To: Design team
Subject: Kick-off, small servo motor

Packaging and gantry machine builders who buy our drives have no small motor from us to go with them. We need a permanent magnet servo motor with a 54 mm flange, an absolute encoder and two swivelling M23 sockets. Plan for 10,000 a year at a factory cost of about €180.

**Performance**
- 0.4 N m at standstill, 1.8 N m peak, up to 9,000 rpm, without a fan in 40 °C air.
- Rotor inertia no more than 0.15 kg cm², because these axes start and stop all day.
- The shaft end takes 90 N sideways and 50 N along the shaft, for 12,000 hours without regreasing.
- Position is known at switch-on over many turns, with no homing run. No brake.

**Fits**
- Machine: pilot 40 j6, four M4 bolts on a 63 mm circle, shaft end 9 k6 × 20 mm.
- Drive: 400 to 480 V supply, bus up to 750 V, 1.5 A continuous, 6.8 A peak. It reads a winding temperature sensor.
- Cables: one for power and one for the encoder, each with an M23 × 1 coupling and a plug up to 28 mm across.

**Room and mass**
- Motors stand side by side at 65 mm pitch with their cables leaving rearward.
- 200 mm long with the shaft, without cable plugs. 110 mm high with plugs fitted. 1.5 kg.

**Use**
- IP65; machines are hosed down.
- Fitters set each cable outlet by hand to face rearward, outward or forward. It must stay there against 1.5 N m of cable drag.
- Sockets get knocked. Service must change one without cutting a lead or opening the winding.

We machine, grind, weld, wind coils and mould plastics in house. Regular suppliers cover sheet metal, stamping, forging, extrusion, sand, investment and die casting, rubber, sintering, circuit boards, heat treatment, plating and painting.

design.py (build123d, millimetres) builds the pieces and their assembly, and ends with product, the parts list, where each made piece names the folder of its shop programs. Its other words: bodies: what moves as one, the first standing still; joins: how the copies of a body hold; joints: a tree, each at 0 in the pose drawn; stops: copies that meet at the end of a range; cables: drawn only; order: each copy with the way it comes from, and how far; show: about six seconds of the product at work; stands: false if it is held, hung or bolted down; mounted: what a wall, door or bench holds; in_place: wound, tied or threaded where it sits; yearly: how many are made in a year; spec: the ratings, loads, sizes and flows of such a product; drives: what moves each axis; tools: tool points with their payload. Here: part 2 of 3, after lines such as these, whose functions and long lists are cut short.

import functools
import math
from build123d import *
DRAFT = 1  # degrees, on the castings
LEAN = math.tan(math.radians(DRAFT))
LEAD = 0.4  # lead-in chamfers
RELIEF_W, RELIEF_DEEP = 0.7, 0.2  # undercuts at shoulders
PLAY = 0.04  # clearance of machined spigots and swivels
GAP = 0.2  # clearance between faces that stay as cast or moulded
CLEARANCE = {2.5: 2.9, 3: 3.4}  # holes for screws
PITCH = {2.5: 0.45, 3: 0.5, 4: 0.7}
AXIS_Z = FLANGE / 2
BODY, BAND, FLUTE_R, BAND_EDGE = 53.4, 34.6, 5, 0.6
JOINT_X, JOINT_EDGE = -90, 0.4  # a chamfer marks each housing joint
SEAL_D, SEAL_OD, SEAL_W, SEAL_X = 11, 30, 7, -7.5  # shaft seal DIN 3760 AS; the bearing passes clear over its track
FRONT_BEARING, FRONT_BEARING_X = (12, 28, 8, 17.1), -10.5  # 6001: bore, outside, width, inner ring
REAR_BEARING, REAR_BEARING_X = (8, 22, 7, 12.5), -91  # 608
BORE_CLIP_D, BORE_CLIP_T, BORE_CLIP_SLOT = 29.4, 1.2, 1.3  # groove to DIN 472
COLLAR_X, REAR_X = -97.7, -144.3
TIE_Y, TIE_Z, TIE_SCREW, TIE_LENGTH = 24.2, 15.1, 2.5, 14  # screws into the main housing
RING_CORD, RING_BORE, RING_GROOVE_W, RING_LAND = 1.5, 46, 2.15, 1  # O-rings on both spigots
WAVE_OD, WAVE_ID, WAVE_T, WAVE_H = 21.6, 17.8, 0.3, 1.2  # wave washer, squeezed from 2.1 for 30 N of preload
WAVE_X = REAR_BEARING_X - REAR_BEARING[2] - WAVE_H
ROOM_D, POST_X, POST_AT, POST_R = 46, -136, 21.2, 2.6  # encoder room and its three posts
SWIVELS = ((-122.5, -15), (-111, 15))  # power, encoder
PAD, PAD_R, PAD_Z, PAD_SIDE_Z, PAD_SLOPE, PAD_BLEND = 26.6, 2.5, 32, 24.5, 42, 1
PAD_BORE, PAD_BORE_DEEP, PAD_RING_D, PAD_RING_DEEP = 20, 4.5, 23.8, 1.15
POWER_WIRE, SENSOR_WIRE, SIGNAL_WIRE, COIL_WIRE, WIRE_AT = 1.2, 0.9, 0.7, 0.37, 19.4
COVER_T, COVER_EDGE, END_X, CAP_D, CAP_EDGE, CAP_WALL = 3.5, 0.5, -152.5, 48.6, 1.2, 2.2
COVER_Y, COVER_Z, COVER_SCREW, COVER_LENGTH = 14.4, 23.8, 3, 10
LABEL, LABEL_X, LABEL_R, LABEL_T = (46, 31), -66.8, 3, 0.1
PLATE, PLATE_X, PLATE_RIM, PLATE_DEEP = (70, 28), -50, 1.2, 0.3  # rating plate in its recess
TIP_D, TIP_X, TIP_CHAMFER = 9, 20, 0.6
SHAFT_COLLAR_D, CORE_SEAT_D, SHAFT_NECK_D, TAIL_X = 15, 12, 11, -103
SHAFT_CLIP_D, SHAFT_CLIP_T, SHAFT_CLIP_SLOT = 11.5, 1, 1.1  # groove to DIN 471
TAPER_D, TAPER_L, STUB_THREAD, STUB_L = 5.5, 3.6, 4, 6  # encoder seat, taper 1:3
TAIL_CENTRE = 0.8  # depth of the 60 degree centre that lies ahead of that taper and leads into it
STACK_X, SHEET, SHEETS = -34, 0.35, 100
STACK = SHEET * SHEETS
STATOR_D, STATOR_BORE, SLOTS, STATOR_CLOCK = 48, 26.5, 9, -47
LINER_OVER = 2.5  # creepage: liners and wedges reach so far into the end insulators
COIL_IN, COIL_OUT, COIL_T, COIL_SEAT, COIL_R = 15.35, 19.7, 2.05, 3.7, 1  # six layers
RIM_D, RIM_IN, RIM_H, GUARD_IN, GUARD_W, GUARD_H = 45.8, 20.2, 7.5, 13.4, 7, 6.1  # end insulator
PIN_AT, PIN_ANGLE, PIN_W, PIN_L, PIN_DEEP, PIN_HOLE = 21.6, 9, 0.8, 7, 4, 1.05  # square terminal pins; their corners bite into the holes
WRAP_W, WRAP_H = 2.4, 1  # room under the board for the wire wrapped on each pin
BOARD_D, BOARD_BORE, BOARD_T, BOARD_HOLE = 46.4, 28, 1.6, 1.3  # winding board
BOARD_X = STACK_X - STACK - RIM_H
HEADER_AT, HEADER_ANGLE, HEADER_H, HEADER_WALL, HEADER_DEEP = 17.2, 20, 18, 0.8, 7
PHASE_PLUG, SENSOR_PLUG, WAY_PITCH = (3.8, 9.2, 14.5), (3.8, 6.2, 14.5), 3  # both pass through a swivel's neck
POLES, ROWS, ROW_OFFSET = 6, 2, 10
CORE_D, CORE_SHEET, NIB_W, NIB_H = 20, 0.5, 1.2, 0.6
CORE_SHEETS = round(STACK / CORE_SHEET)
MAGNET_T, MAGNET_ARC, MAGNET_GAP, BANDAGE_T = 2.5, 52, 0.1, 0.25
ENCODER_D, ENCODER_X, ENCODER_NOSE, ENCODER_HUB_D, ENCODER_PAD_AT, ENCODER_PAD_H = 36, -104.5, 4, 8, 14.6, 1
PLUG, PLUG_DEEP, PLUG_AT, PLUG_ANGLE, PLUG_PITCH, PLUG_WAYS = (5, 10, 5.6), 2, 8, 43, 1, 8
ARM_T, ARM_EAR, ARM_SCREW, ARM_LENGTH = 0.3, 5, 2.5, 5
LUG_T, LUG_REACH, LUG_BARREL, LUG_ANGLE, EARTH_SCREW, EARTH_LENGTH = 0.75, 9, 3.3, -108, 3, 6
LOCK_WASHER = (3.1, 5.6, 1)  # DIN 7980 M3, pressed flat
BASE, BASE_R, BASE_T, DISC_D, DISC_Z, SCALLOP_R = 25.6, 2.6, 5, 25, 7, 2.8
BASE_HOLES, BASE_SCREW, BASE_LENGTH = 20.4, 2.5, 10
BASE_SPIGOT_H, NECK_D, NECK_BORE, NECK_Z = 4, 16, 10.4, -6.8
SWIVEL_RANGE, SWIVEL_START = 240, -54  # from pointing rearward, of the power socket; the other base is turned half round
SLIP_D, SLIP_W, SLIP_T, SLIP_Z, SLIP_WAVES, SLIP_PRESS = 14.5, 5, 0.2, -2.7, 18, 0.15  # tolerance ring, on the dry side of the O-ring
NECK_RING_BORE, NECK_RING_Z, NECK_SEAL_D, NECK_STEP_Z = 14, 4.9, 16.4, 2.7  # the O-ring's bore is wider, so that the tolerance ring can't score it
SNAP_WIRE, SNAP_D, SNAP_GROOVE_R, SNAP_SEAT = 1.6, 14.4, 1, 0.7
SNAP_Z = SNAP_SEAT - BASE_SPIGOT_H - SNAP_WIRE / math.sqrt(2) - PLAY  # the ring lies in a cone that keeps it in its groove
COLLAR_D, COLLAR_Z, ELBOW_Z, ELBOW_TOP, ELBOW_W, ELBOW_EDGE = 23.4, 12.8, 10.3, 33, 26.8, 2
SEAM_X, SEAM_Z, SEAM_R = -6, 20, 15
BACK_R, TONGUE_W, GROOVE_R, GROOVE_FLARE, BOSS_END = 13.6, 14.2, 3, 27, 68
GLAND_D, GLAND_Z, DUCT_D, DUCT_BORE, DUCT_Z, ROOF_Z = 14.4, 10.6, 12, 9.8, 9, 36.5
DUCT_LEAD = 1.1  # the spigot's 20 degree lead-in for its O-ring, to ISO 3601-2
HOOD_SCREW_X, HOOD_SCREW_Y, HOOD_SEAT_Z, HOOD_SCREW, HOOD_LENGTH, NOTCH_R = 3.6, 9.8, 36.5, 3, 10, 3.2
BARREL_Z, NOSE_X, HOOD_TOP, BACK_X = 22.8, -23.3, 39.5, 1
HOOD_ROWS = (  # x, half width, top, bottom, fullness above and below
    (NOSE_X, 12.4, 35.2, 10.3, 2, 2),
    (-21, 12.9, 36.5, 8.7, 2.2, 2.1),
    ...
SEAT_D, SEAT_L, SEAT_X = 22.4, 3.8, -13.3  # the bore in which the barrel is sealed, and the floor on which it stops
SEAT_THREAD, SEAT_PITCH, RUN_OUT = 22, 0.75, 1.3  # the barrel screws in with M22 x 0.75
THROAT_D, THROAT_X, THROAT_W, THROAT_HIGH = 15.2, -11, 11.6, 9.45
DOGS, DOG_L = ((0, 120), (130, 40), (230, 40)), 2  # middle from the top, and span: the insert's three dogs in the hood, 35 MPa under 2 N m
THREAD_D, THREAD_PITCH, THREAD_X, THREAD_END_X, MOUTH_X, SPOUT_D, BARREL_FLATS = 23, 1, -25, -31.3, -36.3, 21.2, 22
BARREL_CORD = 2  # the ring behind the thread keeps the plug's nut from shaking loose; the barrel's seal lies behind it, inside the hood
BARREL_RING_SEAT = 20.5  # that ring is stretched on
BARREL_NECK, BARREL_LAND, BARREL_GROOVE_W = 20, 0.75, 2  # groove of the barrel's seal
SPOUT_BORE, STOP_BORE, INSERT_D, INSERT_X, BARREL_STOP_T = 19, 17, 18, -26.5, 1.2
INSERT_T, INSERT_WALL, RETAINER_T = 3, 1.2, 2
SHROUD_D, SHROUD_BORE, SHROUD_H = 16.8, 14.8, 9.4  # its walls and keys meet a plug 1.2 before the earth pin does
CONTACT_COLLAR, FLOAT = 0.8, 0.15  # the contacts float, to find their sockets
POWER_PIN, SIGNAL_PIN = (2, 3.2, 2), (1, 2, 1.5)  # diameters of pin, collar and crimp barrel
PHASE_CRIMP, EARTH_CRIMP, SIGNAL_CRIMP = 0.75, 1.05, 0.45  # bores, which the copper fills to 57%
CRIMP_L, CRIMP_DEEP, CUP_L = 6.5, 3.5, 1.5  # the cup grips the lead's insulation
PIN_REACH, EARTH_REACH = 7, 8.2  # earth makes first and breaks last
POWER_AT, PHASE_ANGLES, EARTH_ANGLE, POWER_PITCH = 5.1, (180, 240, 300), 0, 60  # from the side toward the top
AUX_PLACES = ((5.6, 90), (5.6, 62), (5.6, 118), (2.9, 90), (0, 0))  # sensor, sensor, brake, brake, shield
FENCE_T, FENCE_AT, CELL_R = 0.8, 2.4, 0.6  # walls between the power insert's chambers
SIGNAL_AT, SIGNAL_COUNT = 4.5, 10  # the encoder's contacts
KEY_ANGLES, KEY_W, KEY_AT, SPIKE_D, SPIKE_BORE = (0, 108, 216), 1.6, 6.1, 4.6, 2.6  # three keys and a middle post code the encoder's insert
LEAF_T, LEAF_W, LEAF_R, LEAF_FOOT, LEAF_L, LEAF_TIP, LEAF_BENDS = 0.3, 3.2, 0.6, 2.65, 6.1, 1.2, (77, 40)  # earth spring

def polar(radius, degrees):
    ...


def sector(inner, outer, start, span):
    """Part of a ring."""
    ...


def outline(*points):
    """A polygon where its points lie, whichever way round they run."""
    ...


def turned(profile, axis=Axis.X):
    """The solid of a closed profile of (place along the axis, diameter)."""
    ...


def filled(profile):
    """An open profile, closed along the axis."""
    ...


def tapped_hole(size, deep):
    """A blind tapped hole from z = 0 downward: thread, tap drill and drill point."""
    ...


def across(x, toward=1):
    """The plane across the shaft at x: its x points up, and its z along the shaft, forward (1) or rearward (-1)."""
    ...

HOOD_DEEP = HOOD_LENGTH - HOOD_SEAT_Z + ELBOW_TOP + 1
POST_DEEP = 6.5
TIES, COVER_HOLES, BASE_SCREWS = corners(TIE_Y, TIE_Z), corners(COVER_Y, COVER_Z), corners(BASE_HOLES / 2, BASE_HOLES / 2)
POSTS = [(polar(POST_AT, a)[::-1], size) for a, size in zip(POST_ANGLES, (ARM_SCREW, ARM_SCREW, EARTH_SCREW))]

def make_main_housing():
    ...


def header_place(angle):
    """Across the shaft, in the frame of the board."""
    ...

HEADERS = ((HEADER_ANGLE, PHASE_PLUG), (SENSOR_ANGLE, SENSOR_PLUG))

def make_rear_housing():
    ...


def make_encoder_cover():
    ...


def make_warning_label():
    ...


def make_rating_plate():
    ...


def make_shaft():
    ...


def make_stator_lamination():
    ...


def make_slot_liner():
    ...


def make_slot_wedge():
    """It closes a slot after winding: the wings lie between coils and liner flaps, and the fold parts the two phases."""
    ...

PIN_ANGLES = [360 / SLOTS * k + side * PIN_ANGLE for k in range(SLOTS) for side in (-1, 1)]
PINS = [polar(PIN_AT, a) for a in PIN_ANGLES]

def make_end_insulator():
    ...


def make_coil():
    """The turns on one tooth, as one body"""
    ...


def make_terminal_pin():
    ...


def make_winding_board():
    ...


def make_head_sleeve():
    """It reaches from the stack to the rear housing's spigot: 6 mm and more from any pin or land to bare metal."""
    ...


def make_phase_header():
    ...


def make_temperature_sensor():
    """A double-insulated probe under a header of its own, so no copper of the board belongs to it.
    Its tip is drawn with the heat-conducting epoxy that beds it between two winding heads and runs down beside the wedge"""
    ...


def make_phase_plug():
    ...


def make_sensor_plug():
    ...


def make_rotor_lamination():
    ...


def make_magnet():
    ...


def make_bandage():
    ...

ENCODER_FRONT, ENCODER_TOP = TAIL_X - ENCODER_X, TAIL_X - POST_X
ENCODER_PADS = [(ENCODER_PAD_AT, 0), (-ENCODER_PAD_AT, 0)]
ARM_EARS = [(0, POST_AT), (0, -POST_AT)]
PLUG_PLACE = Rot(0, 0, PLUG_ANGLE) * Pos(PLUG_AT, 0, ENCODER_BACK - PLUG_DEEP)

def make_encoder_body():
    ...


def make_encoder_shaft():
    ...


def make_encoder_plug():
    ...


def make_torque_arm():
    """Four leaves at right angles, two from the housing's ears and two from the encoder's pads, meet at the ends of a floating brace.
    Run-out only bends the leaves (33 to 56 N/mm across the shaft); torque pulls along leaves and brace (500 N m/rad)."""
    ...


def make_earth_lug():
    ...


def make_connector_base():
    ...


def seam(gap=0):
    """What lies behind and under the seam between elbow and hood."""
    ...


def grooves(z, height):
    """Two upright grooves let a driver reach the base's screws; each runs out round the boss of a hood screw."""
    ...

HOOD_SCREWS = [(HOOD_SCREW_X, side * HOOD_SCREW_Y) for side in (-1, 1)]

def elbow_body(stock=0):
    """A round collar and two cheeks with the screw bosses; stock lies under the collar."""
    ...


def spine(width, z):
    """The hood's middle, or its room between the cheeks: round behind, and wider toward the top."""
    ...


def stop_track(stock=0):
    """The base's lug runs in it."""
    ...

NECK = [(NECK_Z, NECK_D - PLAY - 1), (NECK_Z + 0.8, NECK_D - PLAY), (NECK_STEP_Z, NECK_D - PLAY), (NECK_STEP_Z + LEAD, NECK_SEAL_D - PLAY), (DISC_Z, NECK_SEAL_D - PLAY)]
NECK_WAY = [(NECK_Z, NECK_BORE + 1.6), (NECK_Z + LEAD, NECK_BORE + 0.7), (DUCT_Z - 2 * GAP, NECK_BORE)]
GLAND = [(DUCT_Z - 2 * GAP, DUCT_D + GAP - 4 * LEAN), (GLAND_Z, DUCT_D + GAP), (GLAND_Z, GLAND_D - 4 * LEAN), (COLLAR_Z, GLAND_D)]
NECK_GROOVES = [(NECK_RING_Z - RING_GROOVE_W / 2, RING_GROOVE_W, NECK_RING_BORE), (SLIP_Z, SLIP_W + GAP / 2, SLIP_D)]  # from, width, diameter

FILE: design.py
def make_elbow():
    with BuildPart() as elbow:
        add(elbow_body())
        add(turned(filled(NECK), Axis.Z))
        add(turned(filled(NECK_WAY + GLAND), Axis.Z), mode=Mode.SUBTRACT)
        add(stop_track(), mode=Mode.SUBTRACT)
        with BuildSketch(Plane.XZ):  # grooves for the O-ring, the tolerance ring and, to DIN 7993, the snap ring
            for z, width, d in NECK_GROOVES:
                with Locations((d / 2, z)):
                    Rectangle(RING_CORD, width, align=Align.MIN)
            with Locations((SNAP_D / 2 + SNAP_GROOVE_R, SNAP_Z)):
                Circle(SNAP_GROOVE_R)
        revolve(axis=Axis.Z, mode=Mode.SUBTRACT)
        with Locations(*[(x, y, ELBOW_TOP) for x, y in HOOD_SCREWS]):
            add(tapped_hole(HOOD_SCREW, HOOD_DEEP), mode=Mode.SUBTRACT)
    return elbow.part


def hood_quarter(x, half, reach, fullness):
    """A quarter of the hood's section, from its widest line at the barrel's height to the crown or keel."""
    lean = LEAN * abs(reach)
    fine = [((math.cos(t) ** (2 / fullness)), math.sin(t) ** (2 / fullness)) for t in (k * math.pi / 2000 for k in range(1000))] + [(0, 1)]
    fine = [Vector(x, (half - lean * up) * out, BARREL_Z + reach * up) for out, up in fine]
    run = [0]
    for a, b in zip(fine, fine[1:]):
        run.append(run[-1] + (b - a).length)
    points = [fine[0]]
    for k in range(1, 8):
        at = run[-1] * k / 8
        i = next(i for i, length in enumerate(run) if length > at)
        points.append(fine[i - 1] + (fine[i] - fine[i - 1]) * ((at - run[i - 1]) / (run[i] - run[i - 1])))
    ways = [Vector(0, -lean, reach).normalized(), Vector(0, -1, 0)]
    return Edge.make_spline([*points, fine[-1]], [way * (run[-1] / 8) for way in ways], parameters=list(range(9)), scale=False)


@functools.cache
def hood_skin():
    """A lofted head that flows into a round back."""
    sections = []
    for x, half, top, bottom, above, below in HOOD_ROWS:
        edges = [hood_quarter(x, half, top - BARREL_Z, above), hood_quarter(x, half, bottom - BARREL_Z, below)]
        sections.append(Face(Wire([*edges, Edge.make_line((x, 0, top), (x, 0, bottom))])))
    with BuildPart(mode=Mode.PRIVATE) as skin:
        loft(sections)
        revolve(sections[-1], Axis((BACK_X, 0, 0), (0, 0, -1)), 90)
        mirror(about=Plane.XZ)
    return skin.part


def hood_spigot():
    """It reaches below the skin, through the O-ring and into the elbow's collar."""
    return turned(filled([(DUCT_Z, DUCT_D - 2 * LEAD), (DUCT_Z + DUCT_LEAD, DUCT_D), (COLLAR_Z + GAP, DUCT_D)]), Axis.Z)


def hood_pocket():
    """The room for the elbow, round the spine and its spigot; the tongue closes its back."""
    with BuildPart(mode=Mode.PRIVATE) as pocket:
        add(seam(GAP))
        with BuildSketch(Plane.XY.offset(ELBOW_TOP)):
            with Locations((2 * BACK_R, 0)):
                Rectangle(3 * BACK_R, TONGUE_W - 0.2)
        extrude(amount=-ELBOW_TOP, taper=0.6 * DRAFT, mode=Mode.SUBTRACT)
        add(turned(filled([(0, COLLAR_D + 0.65), (ELBOW_TOP, COLLAR_D - 0.15)]), Axis.Z))
        with BuildSketch(Plane.XY.offset(ELBOW_TOP)):  # cores the roof ahead of the screws
            Circle(COLLAR_D / 2 - 0.4)
            Rectangle(COLLAR_D, COLLAR_D, align=(Align.MIN, Align.CENTER), mode=Mode.SUBTRACT)
        extrude(amount=ROOF_Z - ELBOW_TOP - 0.5, taper=10 * DRAFT)
        add(spine(GLAND_D - 2 * GAP, COLLAR_Z + GAP), mode=Mode.SUBTRACT)
        with BuildSketch(Plane.XY.offset(COLLAR_Z + GAP)):  # blunts the core beside the spine
            with Locations((SEAM_X - 2, 0)):
                Rectangle(COLLAR_D, COLLAR_D, align=(Align.MAX, Align.CENTER))
        extrude(amount=ELBOW_TOP, taper=-0.8 * DRAFT, mode=Mode.SUBTRACT)
        add(hood_spigot(), mode=Mode.SUBTRACT)
        add(turned(filled([(DUCT_Z, DUCT_BORE), (ROOF_Z - 1, DUCT_BORE - 1), (ROOF_Z, DUCT_BORE - 3)]), Axis.Z))
    return pocket.part


def hood_notches():
    """Seats for the two screws, and the driver's grooves through the roof."""
    with BuildPart(mode=Mode.PRIVATE) as notches:
        with BuildSketch(Plane.XY.offset(HOOD_SEAT_Z)):
            with Locations(*[(x, y + math.copysign(NOTCH_R, y)) for x, y in HOOD_SCREWS]):
                SlotCenterToCenter(2 * NOTCH_R, 2 * NOTCH_R, rotation=90)
        extrude(amount=HOOD_TOP - HOOD_SEAT_Z, taper=-2 * DRAFT)
        add(grooves(ELBOW_TOP, HOOD_TOP - ELBOW_TOP))
    return notches.part


def dogs(inner, outer, over=0):
    """The insert's dogs, or their room, wider by so many degrees a side."""
    with BuildSketch(mode=Mode.PRIVATE) as plan:
        for middle, span in DOGS:
            add(sector(inner, outer, middle - span / 2 - over, span + 2 * over))
    return plan.sketch


def hood_throat(stock=0):
    """From the barrel's seat into the spine, with three pockets for the insert's dogs. The upper one is high, to core the roof."""
    floor, roof = Plane((SEAT_X - stock, 0, BARREL_Z), (0, 0, 1), (1, 0, 0)), DOGS[0][1]
    with BuildPart(mode=Mode.PRIVATE) as throat:
        with BuildSketch(floor):
            Circle(THROAT_D / 2)
            add(dogs(THROAT_W / 2, INSERT_D / 2))
            add(sector(THROAT_W / 2, THROAT_HIGH, -roof / 2, roof))
        extrude(amount=stock + THROAT_X - SEAT_X, taper=DRAFT)
        with BuildSketch(floor):
            SlotOverall(THROAT_D - 2 * GAP, THROAT_W)
            Rectangle(THROAT_HIGH, THROAT_W, align=(Align.MIN, Align.CENTER))
            Circle(THROAT_HIGH - GAP / 2, mode=Mode.INTERSECT)
        extrude(amount=stock - SEAT_X - DUCT_BORE / 5, taper=DRAFT)
    return throat.part


SEAT_MOUTH = [(NOSE_X, SEAT_D + 0.7), (NOSE_X + 2 * LEAD, SEAT_D), (NOSE_X + SEAT_L, SEAT_D)]
SEAT_RELIEF_D = SEAT_THREAD + RELIEF_DEEP
HOOD_SEAT = [*SEAT_MOUTH, (NOSE_X + SEAT_L + GAP, SEAT_THREAD), (SEAT_X - RUN_OUT, SEAT_THREAD), (SEAT_X - RUN_OUT, SEAT_RELIEF_D), (SEAT_X, SEAT_RELIEF_D)]


def make_hood():
    with BuildPart() as hood:
        add(hood_skin())
        add(hood_spigot())
        for hollow in (hood_pocket(), hood_notches(), hood_throat()):
            add(hollow, mode=Mode.SUBTRACT)
        with Locations(*[(x, y, HOOD_SEAT_Z) for x, y in HOOD_SCREWS]):
            Hole(CLEARANCE[HOOD_SCREW] / 2, HOOD_SEAT_Z - ELBOW_TOP)
        with Locations((0, 0, BARREL_Z)):
            add(turned(filled(HOOD_SEAT)), mode=Mode.SUBTRACT)
    return hood.part


# Barrel, inserts and contacts: their z runs outward from the seat in the hood, and their x points up
BARREL_L, THREAD_FROM, THREAD_TO, INSERT_Z, NOSE_Z = (SEAT_X - x for x in (MOUTH_X, THREAD_X, THREAD_END_X, INSERT_X, NOSE_X))
BARREL_SEAL_Z = NOSE_Z - BARREL_LAND - BARREL_GROOVE_W / 2
SHANK_Z = NOSE_Z - 2 * BARREL_LAND - BARREL_GROOVE_W
BARREL_FRONT = [(BARREL_L, SPOUT_D - 0.6), (BARREL_L - 0.3, SPOUT_D), (THREAD_TO, SPOUT_D), (THREAD_TO - 0.9, THREAD_D), (THREAD_FROM, THREAD_D)]
BARREL_REAR = [(0, SEAT_THREAD - 1), (0.5, SEAT_THREAD), (SHANK_Z, SEAT_THREAD), (SHANK_Z + GAP, SEAT_D - PLAY), (THREAD_FROM, SEAT_D - PLAY)]
BARREL_GROOVES = [  # from, width, diameter: the thread's run-out, the seal, the ring behind the coupling thread
    (SHANK_Z - RUN_OUT, RUN_OUT, SEAT_THREAD - 1.6 * SEAT_PITCH),
    (BARREL_SEAL_Z - BARREL_GROOVE_W / 2, BARREL_GROOVE_W, BARREL_NECK),
    (NOSE_Z, THREAD_FROM - NOSE_Z, BARREL_RING_SEAT),
]
BARREL_MOUTH = [(BARREL_L, SPOUT_BORE + 0.6), (BARREL_L - 0.3, SPOUT_BORE), (INSERT_Z + BARREL_STOP_T, SPOUT_BORE), (INSERT_Z + BARREL_STOP_T, STOP_BORE), (INSERT_Z, STOP_BORE)]
BARREL_POCKET = [(0, INSERT_D + 0.8), (0.8, INSERT_D), (INSERT_Z, INSERT_D)]


def make_barrel():
    with BuildPart() as barrel:
        add(turned([*BARREL_FRONT, *BARREL_REAR[::-1], *BARREL_POCKET, *BARREL_MOUTH[::-1]], Axis.Z))
        with BuildSketch(Plane.XZ):
            for z, width, d in BARREL_GROOVES:
                with Locations((d / 2, z)):
                    Rectangle(BARREL_CORD, width, align=Align.MIN)
        revolve(axis=Axis.Z, mode=Mode.SUBTRACT)
        with BuildSketch(Plane.XY.offset(THREAD_FROM)):  # the flats take the tool that screws it in
            with GridLocations(0, BARREL_FLATS + THREAD_D, 1, 2):
                Rectangle(THREAD_D, THREAD_D)
        extrude(amount=THREAD_TO - THREAD_FROM, mode=Mode.SUBTRACT)
    return barrel.part


SLEEVE_D, SLEEVE_END_D = INSERT_D - GAP, INSERT_D - GAP - 0.25
SLEEVE_BORE, SLEEVE_Z = SLEEVE_END_D - 2 * INSERT_WALL, GAP + RETAINER_T
DISC_FROM = INSERT_Z - INSERT_T
COLLAR_FROM = DISC_FROM - CONTACT_COLLAR
PHASE_WAYS, EARTH_WAY, AUX_WAYS = [polar(POWER_AT, a) for a in PHASE_ANGLES], polar(POWER_AT, EARTH_ANGLE), [polar(*place) for place in AUX_PLACES]
SIGNAL_WAYS = [polar(SIGNAL_AT, 360 * (k + 0.5) / SIGNAL_COUNT)[::-1] for k in range(SIGNAL_COUNT)]
POWER_PATTERN = [(way, POWER_PIN) for way in (*PHASE_WAYS, EARTH_WAY)] + [(way, SIGNAL_PIN) for way in AUX_WAYS]
ENCODER_PATTERN = [(way, SIGNAL_PIN) for way in SIGNAL_WAYS]
EARTH_PLACE = Rot(0, 0, 90 - EARTH_ANGLE) * Pos(POWER_AT, 0, COLLAR_FROM)


def contact_holes(pattern, which):
    """For the pins (0) or the crimp barrels (2)."""
    with BuildSketch(mode=Mode.PRIVATE) as holes:
        for (side, up), diameters in pattern:
            with Locations((up, side)):
                Circle((diameters[which] + FLOAT) / 2)
    return holes.sketch


def chambers(d, fenced, inset=0):
    """The room round the contacts. Fenced: a chamber for each phase and for earth, and one for all low-voltage contacts."""
    with BuildSketch(mode=Mode.PRIVATE) as plan:
        if not fenced:
            Circle(d / 2 - inset)
        else:
            rim, starts = (d + FENCE_T) / 2, [90 - a - POWER_PITCH / 2 for a in (*PHASE_ANGLES, EARTH_ANGLE)]
            rooms = [sector(FENCE_AT, rim, start, POWER_PITCH) for start in starts]
            rooms.append(Circle(rim, mode=Mode.PRIVATE) - sector(FENCE_AT, 2 * rim, starts[-1], len(starts) * POWER_PITCH))
            for room in rooms:
                add(Face(room.face().outer_wire().offset_2d(-FENCE_T / 2 - CELL_R).offset_2d(CELL_R - inset)))
    return plan.sketch


def contact_insert(pattern, fenced=False):
    """A disc for the contacts in one unbroken sleeve, with chambers before and behind it; three dogs lock it in the hood."""
    with BuildPart(mode=Mode.PRIVATE) as insert:
        add(turned(filled([(SLEEVE_Z, SLEEVE_END_D), (INSERT_Z, SLEEVE_D), (INSERT_Z, SHROUD_D), (INSERT_Z + SHROUD_H, SHROUD_D - 0.2)]), Axis.Z))
        for z, d, deep in ((INSERT_Z + SHROUD_H, SHROUD_BORE, -SHROUD_H), (SLEEVE_Z, SLEEVE_BORE, DISC_FROM - SLEEVE_Z)):
            with BuildSketch(Plane.XY.offset(z)):
                add(chambers(d, fenced))
            extrude(amount=deep, taper=0.6 * DRAFT, mode=Mode.SUBTRACT)
        with BuildSketch(Plane.XY.offset(SLEEVE_Z)):
            add(dogs(SLEEVE_BORE / 2, SLEEVE_END_D / 2, -0.7))
        extrude(amount=-SLEEVE_Z - DOG_L, taper=0.6 * DRAFT)
        extrude(contact_holes(pattern, 0), amount=INSERT_Z, mode=Mode.SUBTRACT)
    return insert.part


def make_power_insert():
    """Over its walls a phase is 6.5 mm of air from another phase or a small pin, and 5 mm from earth and barrel.
    A plug enters the chambers at one angle only."""
    with BuildPart() as insert:
        add(contact_insert(POWER_PATTERN, fenced=True))
        with BuildSketch(Plane.XY.offset(SLEEVE_Z)):  # the earth spring's way to the barrel
            with PolarLocations(SLEEVE_BORE / 2, 1, 90 - EARTH_ANGLE):
                Rectangle(3 * INSERT_WALL, LEAF_W + 3 * GAP)
        extrude(amount=DISC_FROM - SLEEVE_Z, taper=0.6 * DRAFT, mode=Mode.SUBTRACT)
    return insert.part


def make_encoder_insert():
    """The power plug stops on its post and keys, ahead of the pins."""
    with BuildPart() as insert:
        add(contact_insert(ENCODER_PATTERN))
        with BuildSketch(Plane.XY.offset(INSERT_Z)):
            Circle(SPIKE_D / 2)
            with Locations(*[Location(polar(KEY_AT, a), a) for a in KEY_ANGLES]):
                RectangleRounded(SHROUD_D / 2 - KEY_AT - 0.4, KEY_W, 0.3, align=(Align.MIN, Align.CENTER))
        extrude(amount=SHROUD_H, taper=0.6 * DRAFT)
        with BuildSketch(Plane.XY.offset(INSERT_Z + SHROUD_H)):
            Circle(SPIKE_BORE / 2)
        extrude(amount=-SHROUD_H, taper=0.6 * DRAFT, mode=Mode.SUBTRACT)
    return insert.part


def contact_retainer(pattern, fenced=False):
    """Its towers fill the insert's rear chambers and hold the contacts' collars; its feet stand on the hood, between the dogs."""
    with BuildPart(mode=Mode.PRIVATE) as retainer:
        with BuildSketch(Plane.XY.offset(SLEEVE_Z)):
            Circle(SLEEVE_END_D / 2)
            add(dogs(SLEEVE_BORE / 2 - FLOAT / 2, SLEEVE_D), mode=Mode.SUBTRACT)
        extrude(amount=-RETAINER_T, taper=DRAFT)
        with BuildSketch(Plane.XY.offset(SLEEVE_Z)):
            add(chambers(SLEEVE_BORE, fenced, FLOAT))
        extrude(amount=COLLAR_FROM - FLOAT - SLEEVE_Z, taper=0.6 * DRAFT)
        extrude(contact_holes(pattern, 2), amount=DISC_FROM, mode=Mode.SUBTRACT)
    return retainer.part


def make_power_retainer():
    with BuildPart() as retainer:
        add(contact_retainer(POWER_PATTERN, fenced=True))
    return retainer.part


def make_encoder_retainer():
    with BuildPart() as retainer:
        add(contact_retainer(ENCODER_PATTERN))
        add(turned(filled([(SLEEVE_Z, SPIKE_D), (DISC_FROM, SPIKE_D + GAP)]), Axis.Z), mode=Mode.SUBTRACT)
    return retainer.part


CRIMP_FROM = DISC_FROM - CRIMP_L
CRIMP_TO = CRIMP_FROM + CUP_L


def contact(pin, collar, crimp, bore, wire, reach=PIN_REACH, back=COLLAR_FROM):
    """Insulation cup, crimp barrel, collar and pin."""
    tip, cup = INSERT_Z + reach, wire + 0.1
    barrel = [(CRIMP_TO + CRIMP_DEEP, 0), (CRIMP_TO + CRIMP_DEEP, bore), (CRIMP_TO, bore), (CRIMP_TO, cup), (CRIMP_FROM, cup), (CRIMP_FROM, crimp), (back, crimp)]
    return turned([*barrel, (back, collar), (DISC_FROM, collar), (DISC_FROM, pin), (tip - pin / 2, pin), (tip, pin / 2), (tip, 0)], Axis.Z)


def make_power_contact():
    return contact(*POWER_PIN, PHASE_CRIMP, POWER_WIRE)


def make_earth_contact():
    return contact(*POWER_PIN, EARTH_CRIMP, POWER_WIRE, EARTH_REACH, COLLAR_FROM + LEAF_T)


def make_signal_contact():
    return contact(*SIGNAL_PIN, SIGNAL_CRIMP, SENSOR_WIRE)


LEAF_HOLE = POWER_PIN[2] + 0.1


def make_earth_spring():
    """Its eye is soldered to the earth contact; its leaf is drawn 0.35 into the barrel, on which it presses with 2 to 3.5 N."""
    knee = Vector(LEAF_FOOT, LEAF_T / 2)
    crest = knee + Vector(polar(LEAF_L, -LEAF_BENDS[0]))
    with BuildPart() as spring:
        with BuildSketch(Plane.XZ):
            with BuildLine():
                FilletPolyline((0, LEAF_T / 2), knee, crest, crest + Vector(polar(LEAF_TIP, -sum(LEAF_BENDS))), radius=LEAF_R + LEAF_T / 2)
            trace(line_width=LEAF_T)
        extrude(amount=LEAF_W / 2, both=True)
        Cylinder(LEAF_W / 2, LEAF_T, align=(Align.CENTER, Align.CENTER, Align.MIN))
        Hole(LEAF_HOLE / 2)
    return spring.part


# Standard parts
PAN_HEADS = {2.5: (5, 2.1), 3: (5.6, 2.4)}  # ISO 7045: diameter and height
BUTTON_HEAD, BUTTON_KEY = (5.7, 1.65), 2  # ISO 7380 M3


def shank(size, length):
    return [(-length, 0.76 * size), (0.12 * size - length, size), (0, size)]


def pan_screw(size, length):
    d, h = PAN_HEADS[size]
    with BuildPart() as screw:
        add(turned(filled([*shank(size, length), (0, d), (h, d)]), Axis.Z))
        fillet(screw.edges().group_by(Axis.Z)[-1], 0.55 * h)
        with BuildSketch(Plane.XY.offset(h)):
            Rectangle(0.5 * d, 0.12 * d)
            Rectangle(0.12 * d, 0.5 * d)
        extrude(amount=-0.55 * h, mode=Mode.SUBTRACT)
    return screw.part


def button_screw(size, length):
    d, h = BUTTON_HEAD
    with BuildPart() as screw:
        with BuildSketch(Plane.XZ):
            with BuildLine():
                Polyline((0.22 * d, h), (0, h), (0, -length), *[(wide / 2, z) for z, wide in shank(size, length)], (d / 2, 0), (d / 2, 0.15 * h))
                RadiusArc((d / 2, 0.15 * h), (0.22 * d, h), -0.5 * d)
            make_face()
        revolve(axis=Axis.Z)
        with BuildSketch(Plane.XY.offset(h)):
            RegularPolygon(BUTTON_KEY / 2, 6, major_radius=False)
        extrude(amount=-0.65 * h, mode=Mode.SUBTRACT)
    return screw.part


def o_ring(bore, cord):
    with BuildPart() as ring:
        Torus((bore + cord) / 2, cord / 2)
    return ring.part


def ball_track(bore, outside, width, play=0):
    """The room that the balls sweep."""
    return Torus((bore + outside) / 4, 0.15 * (outside - bore) + play, mode=Mode.PRIVATE).moved(Pos(0, 0, width / 2))


def inner_ring(bore, outside, width, shoulder):
    with BuildPart() as ring:
        add(turned([(0, bore + 0.6), (0.3, bore), (width - 0.3, bore), (width, bore + 0.6), (width, shoulder), (0, shoulder)], Axis.Z))
        add(ball_track(bore, outside, width, 0.02), mode=Mode.SUBTRACT)
    return ring.part


def outer_ring(bore, outside, width, shoulder):
    """With its balls and both seals, which lie a little under the faces."""
    rim, seal = outside - (shoulder - bore), shoulder + 0.4
    with BuildPart() as ring:
        add(turned([(0, outside - 0.6), (0.3, outside), (width - 0.3, outside), (width, outside - 0.6), (width, rim), (width - 0.3, rim), (width - 0.3, seal), (0.3, seal), (0.3, rim), (0, rim)], Axis.Z))
        add(ball_track(bore, outside, width))
    return ring.part


def make_shaft_seal():
    """Closed side and dust lip at z = 0; the sprung lip faces outside, against water and gearbox oil. Grease lies between the lips."""
    r, h, w = SEAL_D / 2, (SEAL_OD - SEAL_D) / 2, SEAL_W
    case = [(0.96, 0), (1, 0.1), (1, 0.9), (0.96, 1), (0.85, 1), (0.83, 0.95), (0.83, 0.28)]
    lip = [(0.3, 0.28), (0.25, 0.42), (0.3, 0.56), (0.3, 0.76), (0.36, 0.8), (0.36, 0.88), (0.3, 0.95), (0.23, 0.95), (0, 0.72), (0.205, 0.28), (0.22, 0)]
    with BuildPart() as seal:
        with BuildSketch(Plane.XZ):
            add(outline(*[(r + a * h, b * w) for a, b in case], *[(r + a * w, b * w) for a, b in lip]))
            with Locations((r + 0.34 * w, 0.66 * w)):
                Circle(0.07 * w)  # garter spring
            add(outline(*[(r + a * w, b * w) for a, b in ((0.25, 0.02), (0.25, 0.2), (0, 0.1), (0, 0.04))]))  # dust lip
        revolve(axis=Axis.Z)
    return seal.part


def make_wave_washer():
    wave = (WAVE_H - WAVE_T) / 2
    rims = [Edge.make_spline([(*polar(d / 2, a), wave + polar(wave, 3 * a)[0]) for a in range(0, 360, 10)], periodic=True) for d in (WAVE_ID, WAVE_OD)]
    with BuildPart() as washer:
        extrude(Face.make_surface_from_curves(*rims), amount=WAVE_T, dir=(0, 0, 1))
    return washer.part


def make_bore_circlip():
    outer, lug, width, hole, gap = BORE_CLIP_D / 2, 4.8, 2.9, 2, 5.4
    reach, apart = outer - lug + hole, gap / 2 + hole
    turn = math.asin(apart / reach)
    with BuildPart() as ring:
        with BuildSketch() as flat:
            Circle(outer + width)
            with Locations((0, -0.2 * width)):
                Circle(outer - 0.8 * width, mode=Mode.SUBTRACT)
            with Locations(Rot(0, 0, math.degrees(turn)) * Pos(-gap / 4, -outer)):
                Rectangle(2 * hole + gap / 2, 2 * lug)
            mirror(about=Plane.YZ)
            Circle(outer, mode=Mode.INTERSECT)
            Rectangle(gap, 2 * outer, align=(Align.CENTER, Align.MAX), mode=Mode.SUBTRACT)
            fillet(flat.vertices(), 0.2 * width)
            with Locations(*[(side * apart, -reach * math.cos(turn)) for side in (-1, 1)]):
                Circle(hole / 2, mode=Mode.SUBTRACT)
        extrude(amount=BORE_CLIP_T)
    return ring.part


def make_shaft_circlip():
    inner, lug, width, hole, wide, gap = SHAFT_CLIP_D / 2, 3.3, 1.8, 1.7, 3.4, 3.3
    apart = (gap + wide) / 2
    with BuildPart() as ring:
        with BuildSketch() as flat:
            with Locations((0, 0.2 * width)):
                Circle(inner + 0.8 * width)
            with Locations((-apart, -0.6 * inner), (apart, -0.6 * inner)):
                Rectangle(wide, inner + lug, align=(Align.CENTER, Align.MAX))
            Circle(inner + lug, mode=Mode.INTERSECT)
            Circle(inner, mode=Mode.SUBTRACT)
            Rectangle(gap, inner + 2 * lug, align=(Align.CENTER, Align.MAX), mode=Mode.SUBTRACT)
            fillet(flat.vertices(), 0.15 * width)
            with Locations(*[(side * apart, -math.sqrt((inner + lug - hole) ** 2 - apart**2)) for side in (-1, 1)]):
                Circle(hole / 2, mode=Mode.SUBTRACT)
        extrude(amount=SHAFT_CLIP_T)
    return ring.part


def make_snap_ring():
    gap = 25  # degrees
    with BuildPart() as ring:
        Torus(NECK_D / 2, SNAP_WIRE / 2, major_angle=360 - gap, rotation=(0, 0, gap / 2))
    return ring.part


def make_tolerance_ring():
    """An open band whose waves are drawn a little into the bore that they press on."""
    pitch, foot, crest = 345 / SLIP_WAVES, SLIP_D / 2, NECK_D / 2 + SLIP_PRESS - SLIP_T
    wave = ((0, foot), (0.15, foot), (0.42, crest), (0.58, crest), (0.85, foot))
    inside = [(radius, (k + part) * pitch) for k in range(SLIP_WAVES) for part, radius in wave] + [(foot, SLIP_WAVES * pitch)]
    with BuildPart() as ring:
        with BuildSketch():
            add(outline(*[polar(radius + SLIP_T, a) for radius, a in inside], *[polar(*point) for point in inside[::-1]]))
        extrude(amount=SLIP_W)
    return ring.part


def make_lock_washer():
    bore, outside, t = LOCK_WASHER
    with BuildPart() as washer:
        with BuildSketch():
            add(sector(bore / 2, outside / 2, 5, 350))
        extrude(amount=t)
    return washer.part


# Places in the product: the motor lies on the edge of its flange
MOTOR = Pos(0, 0, AXIS_Z)
PADS = [MOTOR * Pos(x, y, PAD_Z) for x, y in SWIVELS]
SOCKETS = [place * Pos(0, 0, BARREL_Z) * across(SEAT_X, -1).location for place in PADS]


def rearward(x, turn=0, y=0, z=0):
    return MOTOR * Pos(0, y, z) * across(x, -1).location * Rot(0, 0, turn)


def forward(x, turn=0):
    return MOTOR * across(x).location * Rot(0, 0, -turn)


def on_side(x, side, deep=0):
    return MOTOR * Plane((x, side * (BODY / 2 - deep), 0), (1, 0, 0), (0, side, 0)).location


ENCODER = rearward(TAIL_X)
BOARD = rearward(BOARD_X, STATOR_CLOCK)
PHASE_HEADER, SENSOR = (BOARD * header_place(angle) * Pos(0, 0, BOARD_T) for angle, _ in HEADERS)
PLUGGED = Pos(0, 0, HEADER_H - HEADER_DEEP)
EARTH = rearward(POST_X, LUG_ANGLE, *POSTS[2][0])
TEETH = [STATOR_CLOCK + 360 / SLOTS * k for k in range(SLOTS)]

if __name__ == "__main__":
    stator_sheet, rotor_sheet, magnet = make_stator_lamination(), make_rotor_lamination(), make_magnet()
    liner, wedge, insulator, coil, pin = make_slot_liner(), make_slot_wedge(), make_end_insulator(), make_coil(), make_terminal_pin()
    base, elbow, hood, barrel = make_connector_base(), make_elbow(), make_hood(), make_barrel()
    power_contact, signal_contact, snap_ring, slip_ring = make_power_contact(), make_signal_contact(), make_snap_ring(), make_tolerance_ring()
    housing_ring, base_ring = o_ring(RING_BORE, RING_CORD), o_ring(PAD_BORE, RING_CORD)
    neck_ring, hood_ring, barrel_ring = o_ring(NECK_RING_BORE, RING_CORD), o_ring(DUCT_D, RING_CORD), o_ring(BARREL_RING_SEAT, BARREL_CORD)
    barrel_seal = o_ring(BARREL_NECK, RING_CORD)
    tie_screw, cover_screw, base_screw = pan_screw(TIE_SCREW, TIE_LENGTH), button_screw(COVER_SCREW, COVER_LENGTH), pan_screw(BASE_SCREW, BASE_LENGTH)
    hood_screw, arm_screw = button_screw(HOOD_SCREW, HOOD_LENGTH), pan_screw(ARM_SCREW, ARM_LENGTH)
    assembly = Compound(children=[
        MOTOR * make_main_housing(),  # Main housing-1
        MOTOR * make_rear_housing(),  # Rear housing-1
        MOTOR * make_encoder_cover(),  # Encoder cover-1
        *[rearward(x + RING_LAND + RING_GROOVE_W / 2) * housing_ring for x in (JOINT_X, REAR_X)],  # Housing O-ring
        *[rearward(COLLAR_X, 0, y, z) * tie_screw for y, z in TIES],  # Housing screw
        *[rearward(REAR_X - COVER_T, 0, y, z) * cover_screw for y, z in COVER_HOLES],  # Cover screw

        on_side(LABEL_X, -1) * make_warning_label(),  # Warning label-1
        on_side(PLATE_X, 1, PLATE_DEEP) * make_rating_plate(),  # Rating plate-1
        *[rearward(STACK_X - SHEET * k, STATOR_CLOCK) * stator_sheet for k in range(SHEETS)],  # Stator lamination
        *[rearward(STACK_X + LINER_OVER, turn + 180 / SLOTS) * liner for turn in TEETH],  # Slot liner
        *[rearward(STACK_X + LINER_OVER, turn + 180 / SLOTS) * wedge for turn in TEETH],  # Slot wedge
        forward(STACK_X, STATOR_CLOCK) * insulator,  # End insulator-1
        rearward(STACK_X - STACK, STATOR_CLOCK) * insulator,  # End insulator-2
        *[rearward(STACK_X, turn) * coil for turn in TEETH],  # Coil
        *[BOARD * Rot(0, 0, a) * Pos(PIN_AT, 0, -PIN_DEEP) * pin for a in PIN_ANGLES],  # Terminal pin
        BOARD * make_winding_board(),  # Winding board-1
        SENSOR * make_temperature_sensor(),  # Temperature sensor-1
        PHASE_HEADER * make_phase_header(),  # Phase header-1
        PHASE_HEADER * PLUGGED * make_phase_plug(),  # Phase plug-1
        SENSOR * PLUGGED * make_sensor_plug(),  # Sensor plug-1
        rearward(STACK_X - STACK) * make_head_sleeve(),  # Head sleeve-1
        MOTOR * make_shaft(),  # Shaft-1
        *[rearward(STACK_X - CORE_SHEET * k, ROW_OFFSET * (k * ROWS // CORE_SHEETS)) * rotor_sheet for k in range(CORE_SHEETS)],  # Rotor lamination
        *[rearward(STACK_X - STACK / ROWS * row - MAGNET_GAP / 2, ROW_OFFSET * row + 360 / POLES * k) * magnet for row in range(ROWS) for k in range(POLES)],  # Magnet
        rearward(STACK_X) * make_bandage(),  # Bandage-1
        rearward(FRONT_BEARING_X) * inner_ring(*FRONT_BEARING),  # Front bearing inner ring-1
        rearward(FRONT_BEARING_X) * outer_ring(*FRONT_BEARING),  # Front bearing outer ring-1
        rearward(REAR_BEARING_X) * inner_ring(*REAR_BEARING),  # Rear bearing inner ring-1
        rearward(REAR_BEARING_X) * outer_ring(*REAR_BEARING),  # Rear bearing outer ring-1
        forward(FRONT_BEARING_X) * make_shaft_circlip(),  # Shaft circlip-1
        forward(FRONT_BEARING_X) * make_bore_circlip(),  # Bore circlip-1
        forward(SEAL_X) * make_shaft_seal(),  # Shaft seal-1
        forward(WAVE_X) * make_wave_washer(),  # Wave washer-1
        ENCODER * make_encoder_body(),  # Encoder body-1
        ENCODER * make_encoder_shaft(),  # Encoder shaft-1
        ENCODER * PLUG_PLACE * make_encoder_plug(),  # Encoder plug-1
        rearward(POST_X) * make_torque_arm(),  # Torque arm-1
        *[rearward(POST_X - ARM_T) * Pos(x, y) * arm_screw for x, y in ENCODER_PADS + ARM_EARS],  # Torque arm screw
        EARTH * make_earth_lug(),  # Earth lug-1
        EARTH * Pos(0, 0, LUG_T) * make_lock_washer(),  # Lock washer-1
        EARTH * Pos(0, 0, LUG_T + LOCK_WASHER[2]) * button_screw(EARTH_SCREW, EARTH_LENGTH),  # Earth screw-1
        *[place * Rot(0, 0, turn) * base for place, turn in zip(PADS, (0, 180))],  # Connector base
        *[place * Pos(0, 0, -PAD_RING_DEEP / 2) * base_ring for place in PADS],  # Base O-ring
        *[place * Pos(x, y, BASE_T) * base_screw for place in PADS for x, y in BASE_SCREWS],  # Base screw
        *[place * elbow for place in PADS],  # Elbow
        *[place * Pos(0, 0, NECK_RING_Z) * neck_ring for place in PADS],  # Swivel O-ring
        *[place * Pos(0, 0, SNAP_Z) * snap_ring for place in PADS],  # Snap ring
        *[place * Pos(0, 0, SLIP_Z) * slip_ring for place in PADS],  # Tolerance ring
        *[place * Pos(0, 0, GLAND_Z + RING_CORD / 2) * hood_ring for place in PADS],  # Hood O-ring
        *[place * hood for place in PADS],  # Hood
        *[place * Pos(x, y, HOOD_SEAT_Z) * hood_screw for place in PADS for x, y in HOOD_SCREWS],  # Hood screw
        *[place * barrel for place in SOCKETS],  # Barrel
        *[place * Pos(0, 0, (THREAD_FROM + NOSE_Z) / 2) * barrel_ring for place in SOCKETS],  # Barrel O-ring
        *[place * Pos(0, 0, BARREL_SEAL_Z) * barrel_seal for place in SOCKETS],  # Barrel seal
        SOCKETS[0] * make_power_insert(),  # Power insert-1
        SOCKETS[1] * make_encoder_insert(),  # Encoder insert-1
        SOCKETS[0] * make_power_retainer(),  # Power retainer-1
        SOCKETS[1] * make_encoder_retainer(),  # Encoder retainer-1
        *[SOCKETS[0] * Pos(up, side) * power_contact for side, up in PHASE_WAYS],  # Power contact
        SOCKETS[0] * Pos(*EARTH_WAY[::-1]) * make_earth_contact(),  # Earth contact-1
        SOCKETS[0] * EARTH_PLACE * make_earth_spring(),  # Earth spring-1
        *[place * Pos(up, side) * signal_contact for place, ways in zip(SOCKETS, (AUX_WAYS, SIGNAL_WAYS)) for side, up in ways],  # Signal contact
    ])


def copies(name, count, first=1):
    return [f"{name}-{k}" for k in range(first, first + count)]


def lead(d, finish, *stations):
    """A wire from station to station, (body, point), whose corners are bent at a little over three diameters."""
    bodies, points = [body for body, _ in stations], [Vector(point) for _, point in stations]
    ways = [(b - a).normalized() for a, b in zip(points, points[1:])]
    through = [(bodies[0], points[0], ways[0])]
    for body, corner, before, after in zip(bodies[1:], points[1:], ways, ways[1:]):
        cut = max(3.3 * d * math.tan(math.radians(before.get_angle(after) / 2)), 0.5)
        through += [(body, corner - before * cut, before), (body, corner + after * cut, after)]
    through.append((bodies[-1], points[-1], ways[-1]))
    return {"d": d, "finish": finish, "through": [[body, [round(v, 3) for v in point], [round(v, 4) for v in way]] for body, point, way in through]}


def at(place, x=0, y=0, z=0):
    return (place * Pos(x, y, z)).position


FAN = 0.5  # the leads rise in the pattern of their contacts, drawn together so much


def to_contact(socket, start, way):
    """From under a pad, up through the swivel's neck, and over into a contact's crimp barrel."""
    body, (side, up) = ("power elbow", "encoder elbow")[socket], way
    end = at(SOCKETS[socket], up, side, CRIMP_TO)
    bend = at(PADS[socket], FAN * up, FAN * side, BARREL_Z + up)
    return [("frame", start), (body, bend), (body, at(SOCKETS[socket], up, side, -1)), (body, end)]


def coil_lead(k):
    """A coil's end, from the winding head to its pin."""
    angle, tooth = PIN_ANGLES[k], 360 / SLOTS * (k // 2)
    start = at(BOARD, *polar(COIL_IN + 1.5, (angle + tooth) / 2), COIL_SEAT + COIL_T - RIM_H)
    return lead(COIL_WIRE, "copper", ("frame", start), *[("frame", at(BOARD, *polar(radius, angle), -WRAP_H / 2)) for radius in (COIL_OUT - 0.6, PIN_AT - PIN_W / 2)])


def stator_lead(d, finish, place, off, angle, shift, way):
    """From a plug on the stator, round the encoder's nose and along its side, to the power socket."""
    start, corner = (at(place * PLUGGED, 0, off, PHASE_PLUG[2] + z) for z in (0, 1))
    turn = math.degrees(math.atan2(start.Y, start.Z - AXIS_Z))
    beside, beyond = (at(rearward(x), *polar(WIRE_AT, a)) for x, a in ((ENCODER_X - ENCODER_NOSE - 0.5, turn), (SWIVELS[0][0] + shift, angle)))
    return lead(d, finish, *[("frame", point) for point in (start, corner, beside)], *to_contact(0, tuple(beyond), way))


def earth_lead(y, shift):
    start, end = at(EARTH, LUG_REACH, 0, LUG_BARREL / 2), at(EARTH, LUG_REACH + 5, 0, LUG_BARREL / 2)
    return lead(POWER_WIRE, "green plastic", ("frame", start), ("frame", end), *to_contact(0, (SWIVELS[0][0] + shift, y, end.Z), EARTH_WAY))


def encoder_lead(k, finish, way):
    off, high = PLUG_PITCH * (k - (PLUG_WAYS - 1) / 2), PLUG[2] - 1.2
    start, end = at(ENCODER * PLUG_PLACE, PLUG[0] / 2, off, high), at(ENCODER * PLUG_PLACE, WIRE_AT - PLUG_AT, off, high)
    return lead(SIGNAL_WIRE, finish, ("frame", start), ("frame", end), *to_contact(1, (SWIVELS[1][0] + way[1] / 2, end.Y, end.Z), way))


SIGNAL_COLOURS = ("red", "blue", "white", "brown", "pink", "black", "grey", "yellow")
STATOR_SHEETS, ROTOR_SHEETS = copies("Stator lamination", SHEETS), copies("Rotor lamination", CORE_SHEETS)
LINERS, WEDGES = copies("Slot liner", SLOTS), copies("Slot wedge", SLOTS)
MAGNETS, COILS, TERMINALS = copies("Magnet", POLES * ROWS), copies("Coil", SLOTS), copies("Terminal pin", len(PINS))
CONTACTS = (copies("Power contact", len(PHASE_WAYS)) + copies("Signal contact", len(AUX_WAYS)), copies("Signal contact", len(SIGNAL_WAYS), len(AUX_WAYS) + 1))
INSERTS, RETAINERS = ("Power insert-1", "Encoder insert-1"), ("Power retainer-1", "Encoder retainer-1")
FRONT, REAR, UP, DOWN = [1, 0, 0], [-1, 0, 0], [0, 0, 1], [0, 0, -1]
BEARING_GRADE = "steel, clearance C3, sealed 2RZ, polyurea grease for 150 C"
ENCODER_NAME = "optical absolute multi-turn encoder 36 mm, 128 sine periods, taper shaft, 7-12 V 60 mA"


def made(name, material, finish, **more):
    return {name: {"folder": name.lower().replace(" ", "_"), "material": material, "finish": finish, **more}}


def bought(name, sold_as, material, finish, grams, **more):
    return {name: {"bought": sold_as, "material": material, "finish": finish, "grams": grams, **more}}


def screws(name, standard, size, length, finish="black paint"):
    return {name: {"bought": f"{standard} M{size}x{length}", "finish": finish}}


def seal(name, bore, cord):
    return {name: {"bought": f"ORING {bore}x{cord}", "material": "rubber FKM"}}


def put(names, way, travel):
    return {"put": [names] if isinstance(names, str) else names, "from": way, "travel": travel}


def elbow_copies(n):
    return [f"{name}-{n}" for name in ("Elbow", "Swivel O-ring", "Snap ring", "Tolerance ring", "Hood O-ring", "Hood", "Barrel", "Barrel O-ring", "Barrel seal")] + copies("Hood screw", 2, 2 * n - 1) + [INSERTS[n - 1], RETAINERS[n - 1], *CONTACTS[n - 1]]


def socket_steps(n):
    swivel = [{"put": [f"Elbow-{n}"]}, put(f"Swivel O-ring-{n}", DOWN, 20), put(f"Tolerance ring-{n}", DOWN, 15), put(f"Connector base-{n}", DOWN, 20), put(f"Snap ring-{n}", DOWN, 10), put(f"Base O-ring-{n}", DOWN, 10)]
    earth = [put("@earth contact", REAR, 10)] if n == 1 else []
    insert = [{"put": [RETAINERS[n - 1]]}, put(CONTACTS[n - 1], REAR, 10), *earth, put(INSERTS[n - 1], REAR, 25)]
    hood = [{"put": [f"Hood-{n}"]}, put(f"@insert {n}", REAR, 15), put(f"@barrel {n}", REAR, 25)]
    return [
        {"group": f"swivel {n}", "steps": swivel},
        put(f"@swivel {n}", UP, 45),
        put(copies("Base screw", 4, 4 * n - 3), UP, 45),
        {"group": f"insert {n}", "steps": insert},
        {"group": f"barrel {n}", "steps": [{"put": [f"Barrel-{n}"]}, put(f"Barrel O-ring-{n}", FRONT, 15), put(f"Barrel seal-{n}", FRONT, 15)]},
        {"group": f"hood {n}", "steps": hood},
        put(f"Hood O-ring-{n}", UP, 30),
        put(f"@hood {n}", UP, 35),
        put(copies("Hood screw", 2, 2 * n - 1), UP, 15),
    ]


def swivel(name, n, start, other, aside):
    return {"name": f"{name} swivel", "type": "hinge", "on": "frame", "moves": f"{name} elbow", "at": list(at(PADS[n - 1])), "axis": UP, "range": [start, start + SWIVEL_RANGE], "after": {f"{other} swivel": aside}, "holds_by": [f"Tolerance ring-{n}", f"Connector base-{n}"]}


SWIVEL_STARTS = (SWIVEL_START, SWIVEL_START - 180)

product = {
    "name": "Servo motor, 54 mm flange, 0.4 N m",
    "yearly": 10000,
    "pieces": {
        **made("Main housing", "aluminium A380", "black paint"),
        **made("Rear housing", "aluminium A380", "black paint"),
        **made("Encoder cover", "aluminium A380", "black paint"),
        **made("Shaft", "alloy steel 42CrMo4", "bright steel"),
        **made("Stator lamination", "electrical steel M270-35A", "steel"),
        **made("Rotor lamination", "electrical steel M400-50A", "steel"),
        **made("Slot liner", "PET", "white plastic"),  # class F laminate of polyester film and aramid
        **made("Slot wedge", "PET", "white plastic"),  # the same laminate
        **made("Head sleeve", "PET", "white plastic"),  # spiral-wound tube of that laminate
        **made("End insulator", "PPS-GF40", "black plastic"),
        **made("Winding board", "FR4", "green"),
        **made("Torque arm", "stainless spring steel 301", "stainless steel"),
        **made("Connector base", "zinc", "black paint"),
        **made("Elbow", "zinc", "black paint"),
        **made("Hood", "zinc", "black paint", threads=[{"male": False, "d": SEAT_THREAD, "pitch": SEAT_PITCH, "from": [NOSE_X + SEAT_L, 0, BARREL_Z], "to": [SEAT_X - RUN_OUT, 0, BARREL_Z]}]),
        **made("Barrel", "brass C360", "nickel", threads=[{"male": True, "d": d, "pitch": pitch, "from": [0, 0, a], "to": [0, 0, b]} for d, pitch, a, b in ((SEAT_THREAD, SEAT_PITCH, 0, SHANK_Z - RUN_OUT), (THREAD_D, THREAD_PITCH, THREAD_FROM, THREAD_TO))]),
        **made("Power insert", "PA6-GF30 V0", "light grey plastic"),
        **made("Encoder insert", "PA6-GF30 V0", "light grey plastic"),
        **made("Power retainer", "PA6-GF30 V0", "light grey plastic"),
        **made("Encoder retainer", "PA6-GF30 V0", "light grey plastic"),
        **made("Earth spring", "phosphor bronze", "tin", flexible=True),
        **made("Warning label", "PET", "white plastic"),
        **made("Rating plate", "PET", "light grey plastic"),
        # Coils and bandage are bought as wire and tape and wound in place; each is drawn as one body
        **bought("Coil", "enamelled copper wire 0.335, grade 2, class F, 63 turns", "copper", "copper", 5.2),
        **bought("Terminal pin", "tinned brass press-in terminal pin, 0.8 square x 7", "brass", "tin", 0.04),
        **bought("Temperature sensor", "plug-in winding temperature sensor KTY84-130, double insulated for 4 kV, with keyed header, 2 ways", "PPS, PTFE", "white plastic", 1.1),
        **bought("Phase header", "keyed shrouded board header, 3 ways, 3 mm pitch, staggered tails, 18 high, 600 V 8.5 A", "PPS, tinned brass", "black plastic", 1.5),
        **bought("Phase plug", "keyed crimp plug, 3 ways, 3 mm pitch, for 0.25 mm2, 600 V 8.5 A", "PA6-GF30 V0, tinned brass", "black plastic", 0.7),
        **bought("Sensor plug", "keyed crimp plug, 2 ways, 3 mm pitch, for 0.09 mm2, 600 V", "PA6-GF30 V0, tinned brass", "white plastic", 0.5),
        **bought("Magnet", "neodymium arc magnet N38UH, R12.5 x R10 x 17.4, 52 degrees", "neodymium", "nickel", 3.4),
        **bought("Bandage", "glass fibre banding tape with epoxy, 0.25 thick", "glass fibre", "#d8cf9a plastic", 1.3),
        # The bearings sit tight on the shaft and run at 100 C, so they are ordered with wider clearance and hot-running grease
        "Front bearing inner ring": {"bought": "BEARING 6001", "material": BEARING_GRADE},
        "Front bearing outer ring": {"bought": "BEARING 6001", "material": BEARING_GRADE},
        "Rear bearing inner ring": {"bought": "BEARING 608", "material": BEARING_GRADE},
        "Rear bearing outer ring": {"bought": "BEARING 608", "material": BEARING_GRADE},
        **bought("Shaft circlip", "shaft circlip DIN 471 12 x 1, groove 11.5 x 1.1", "spring steel", "blackened spring steel", 0.5, flexible=True),
        **bought("Bore circlip", "bore circlip DIN 472 28 x 1.2, groove 29.4 x 1.3", "spring steel", "blackened spring steel", 1.8, flexible=True),
        **bought("Shaft seal", "rotary shaft seal 11 x 30 x 7, type AS, FKM, greased", "rubber FKM", "black rubber", 7),
        **bought("Wave washer", "wave spring washer for bearing 608, 21.6 x 17.8 x 0.3, 30 N", "spring steel", "bright steel", 0.28, flexible=True),
        **bought("Encoder body", ENCODER_NAME, "aluminium", "aluminium", 58, threads=[{"male": False, "d": ARM_SCREW, "pitch": PITCH[ARM_SCREW], "from": [x, y, ENCODER_TOP], "to": [x, y, ENCODER_TOP - POST_DEEP]} for x, y in ENCODER_PADS]),
        **bought("Encoder shaft", ENCODER_NAME, "stainless steel", "stainless steel", 12, threads=[{"male": True, "d": STUB_THREAD, "pitch": PITCH[STUB_THREAD], "from": [0, 0, -TAIL_CENTRE - TAPER_L], "to": [0, 0, -TAIL_CENTRE - TAPER_L - STUB_L]}]),
        **bought("Encoder plug", "keyed crimp plug, 8 ways, 1 mm pitch, 1 A", "PA6-GF30 V0", "white plastic", 0.3),
        **bought("Earth lug", "bare crimp ring terminal M3, 0.5-1.5 mm2", "copper, tinned", "tin", 0.42),
        **bought("Power contact", "crimp pin contact 2 mm for 0.25 mm2, with insulation grip, gold-plated", "brass", "gold", 0.43),
        **bought("Earth contact", "leading crimp pin contact 2 mm for 0.5 mm2, with insulation grip, gold-plated", "brass", "gold", 0.44),
        **bought("Signal contact", "crimp pin contact 1 mm for 0.09 mm2, with insulation grip, gold-plated", "brass", "gold", 0.15),
        **bought("Snap ring", "round wire snap ring DIN 7993 A16, on a shaft 16, wire 1.6", "spring steel", "steel, oiled", 0.73, flexible=True),
        **bought("Tolerance ring", "tolerance ring for a bore 16 x 5, groove 14.5, slips at 2 N m", "stainless spring steel", "stainless steel", 0.42, flexible=True),
        **bought("Lock washer", "spring lock washer M3, DIN 7980, square section, 3.1 x 5.6 x 1", "spring steel", "zinc steel", 0.13),
        **seal("Housing O-ring", RING_BORE, RING_CORD),
        **seal("Base O-ring", PAD_BORE, RING_CORD),
        **seal("Swivel O-ring", NECK_RING_BORE, RING_CORD),
        **seal("Hood O-ring", DUCT_D, RING_CORD),
        **seal("Barrel O-ring", BARREL_NECK, BARREL_CORD),
        **seal("Barrel seal", BARREL_NECK, RING_CORD),
        # Barrels and screws are set with thread lock, but for the earth screw, which has its washer.
        # The outer screws are zinc-plated; their heads are touched in with paint after they are driven
        **screws("Housing screw", "ISO7045", TIE_SCREW, TIE_LENGTH),
        **screws("Cover screw", "ISO7380", COVER_SCREW, COVER_LENGTH),
        **screws("Base screw", "ISO7045", BASE_SCREW, BASE_LENGTH),
        **screws("Hood screw", "ISO7380", HOOD_SCREW, HOOD_LENGTH),
        **screws("Torque arm screw", "ISO7045", ARM_SCREW, ARM_LENGTH, "zinc steel"),
        **screws("Earth screw", "ISO7380", EARTH_SCREW, EARTH_LENGTH, "zinc steel"),
    },
    "bodies": {
        "frame": ["Main housing-1"],
        "rotor": ["Shaft-1", *ROTOR_SHEETS, *MAGNETS, "Bandage-1", "Front bearing inner ring-1", "Rear bearing inner ring-1", "Shaft circlip-1", "Encoder shaft-1"],
        "power elbow": [*elbow_copies(1), "Earth contact-1", "Earth spring-1"],
        "encoder elbow": elbow_copies(2),
    },
    "joins": [
        *[[a, b, "glue"] for sheets in (STATOR_SHEETS, ROTOR_SHEETS) for a, b in zip(sheets, sheets[1:])],  # bonding varnish
        # The first two sheets of each stack lie over an undercut
        *[[sheet, "Main housing-1", "press"] for sheet in STATOR_SHEETS[2:]],  # shrunk in as one stack, with retaining compound
        *[[sheet, "Shaft-1", "press"] for sheet in ROTOR_SHEETS[2:]],  # reamed and pressed on as one bonded stack
        *[[name, ROTOR_SHEETS[int(CORE_SHEETS / ROWS * (k // POLES + 0.5))], "glue"] for k, name in enumerate(MAGNETS)],
        *[[name, "Bandage-1", "glue"] for name in MAGNETS],
        *[[name, f"End insulator-{n}", "glue"] for name in COILS for n in (1, 2)],  # impregnating resin
        *[[wedge, liner, "glue"] for wedge, liner in zip(WEDGES, LINERS)],  # the same resin
        ["Head sleeve-1", "Winding board-1", "glue"],  # the same resin
        *[[name, "End insulator-2", "press"] for name in TERMINALS],
        *[[name, "Winding board-1", "solder"] for name in TERMINALS],
        ["Phase header-1", "Winding board-1", "solder"],
        ["Temperature sensor-1", "Winding board-1", "glue"],
        ["Temperature sensor-1", COILS[0], "glue"],
        ["Earth spring-1", "Earth contact-1", "solder"],
        ["Front bearing inner ring-1", "Shaft-1", "press"],
        ["Rear bearing inner ring-1", "Shaft-1", "press"],
        ["Shaft seal-1", "Main housing-1", "press"],
        # Plugs are held by their friction locks, simplified; the encoder stands 0.9 behind the stator's two, so they can't back out
        ["Encoder plug-1", "Encoder body-1", "press"],
        ["Phase plug-1", "Phase header-1", "press"],
        ["Sensor plug-1", "Temperature sensor-1", "press"],
        ["Warning label-1", "Main housing-1", "glue"],
        ["Rating plate-1", "Main housing-1", "glue"],
    ],
    "joints": [
        {"name": "shaft", "type": "hinge", "on": "frame", "moves": "rotor", "at": [0, 0, AXIS_Z], "axis": FRONT},
        swivel("power", 1, SWIVEL_STARTS[0], "encoder", -90),
        swivel("encoder", 2, SWIVEL_STARTS[1], "power", 90),
    ],
    "stops": [{"joint": f"{name} swivel", "at": start + turn, "between": [f"Elbow-{n}", f"Connector base-{n}"]} for n, (name, start) in enumerate(zip(("power", "encoder"), SWIVEL_STARTS), 1) for turn in (0, SWIVEL_RANGE)],
    "drives": [{"joint": "shaft", "by": ["Coil-1", "Magnet-1"], "rated": 0.4, "peak": 1.8, "speed": 9000 * 6, "brake": False}],
    "tools": [{"on": "Shaft-1", "at": [TIP_X, 0, AXIS_Z], "payload_kg": 5}],
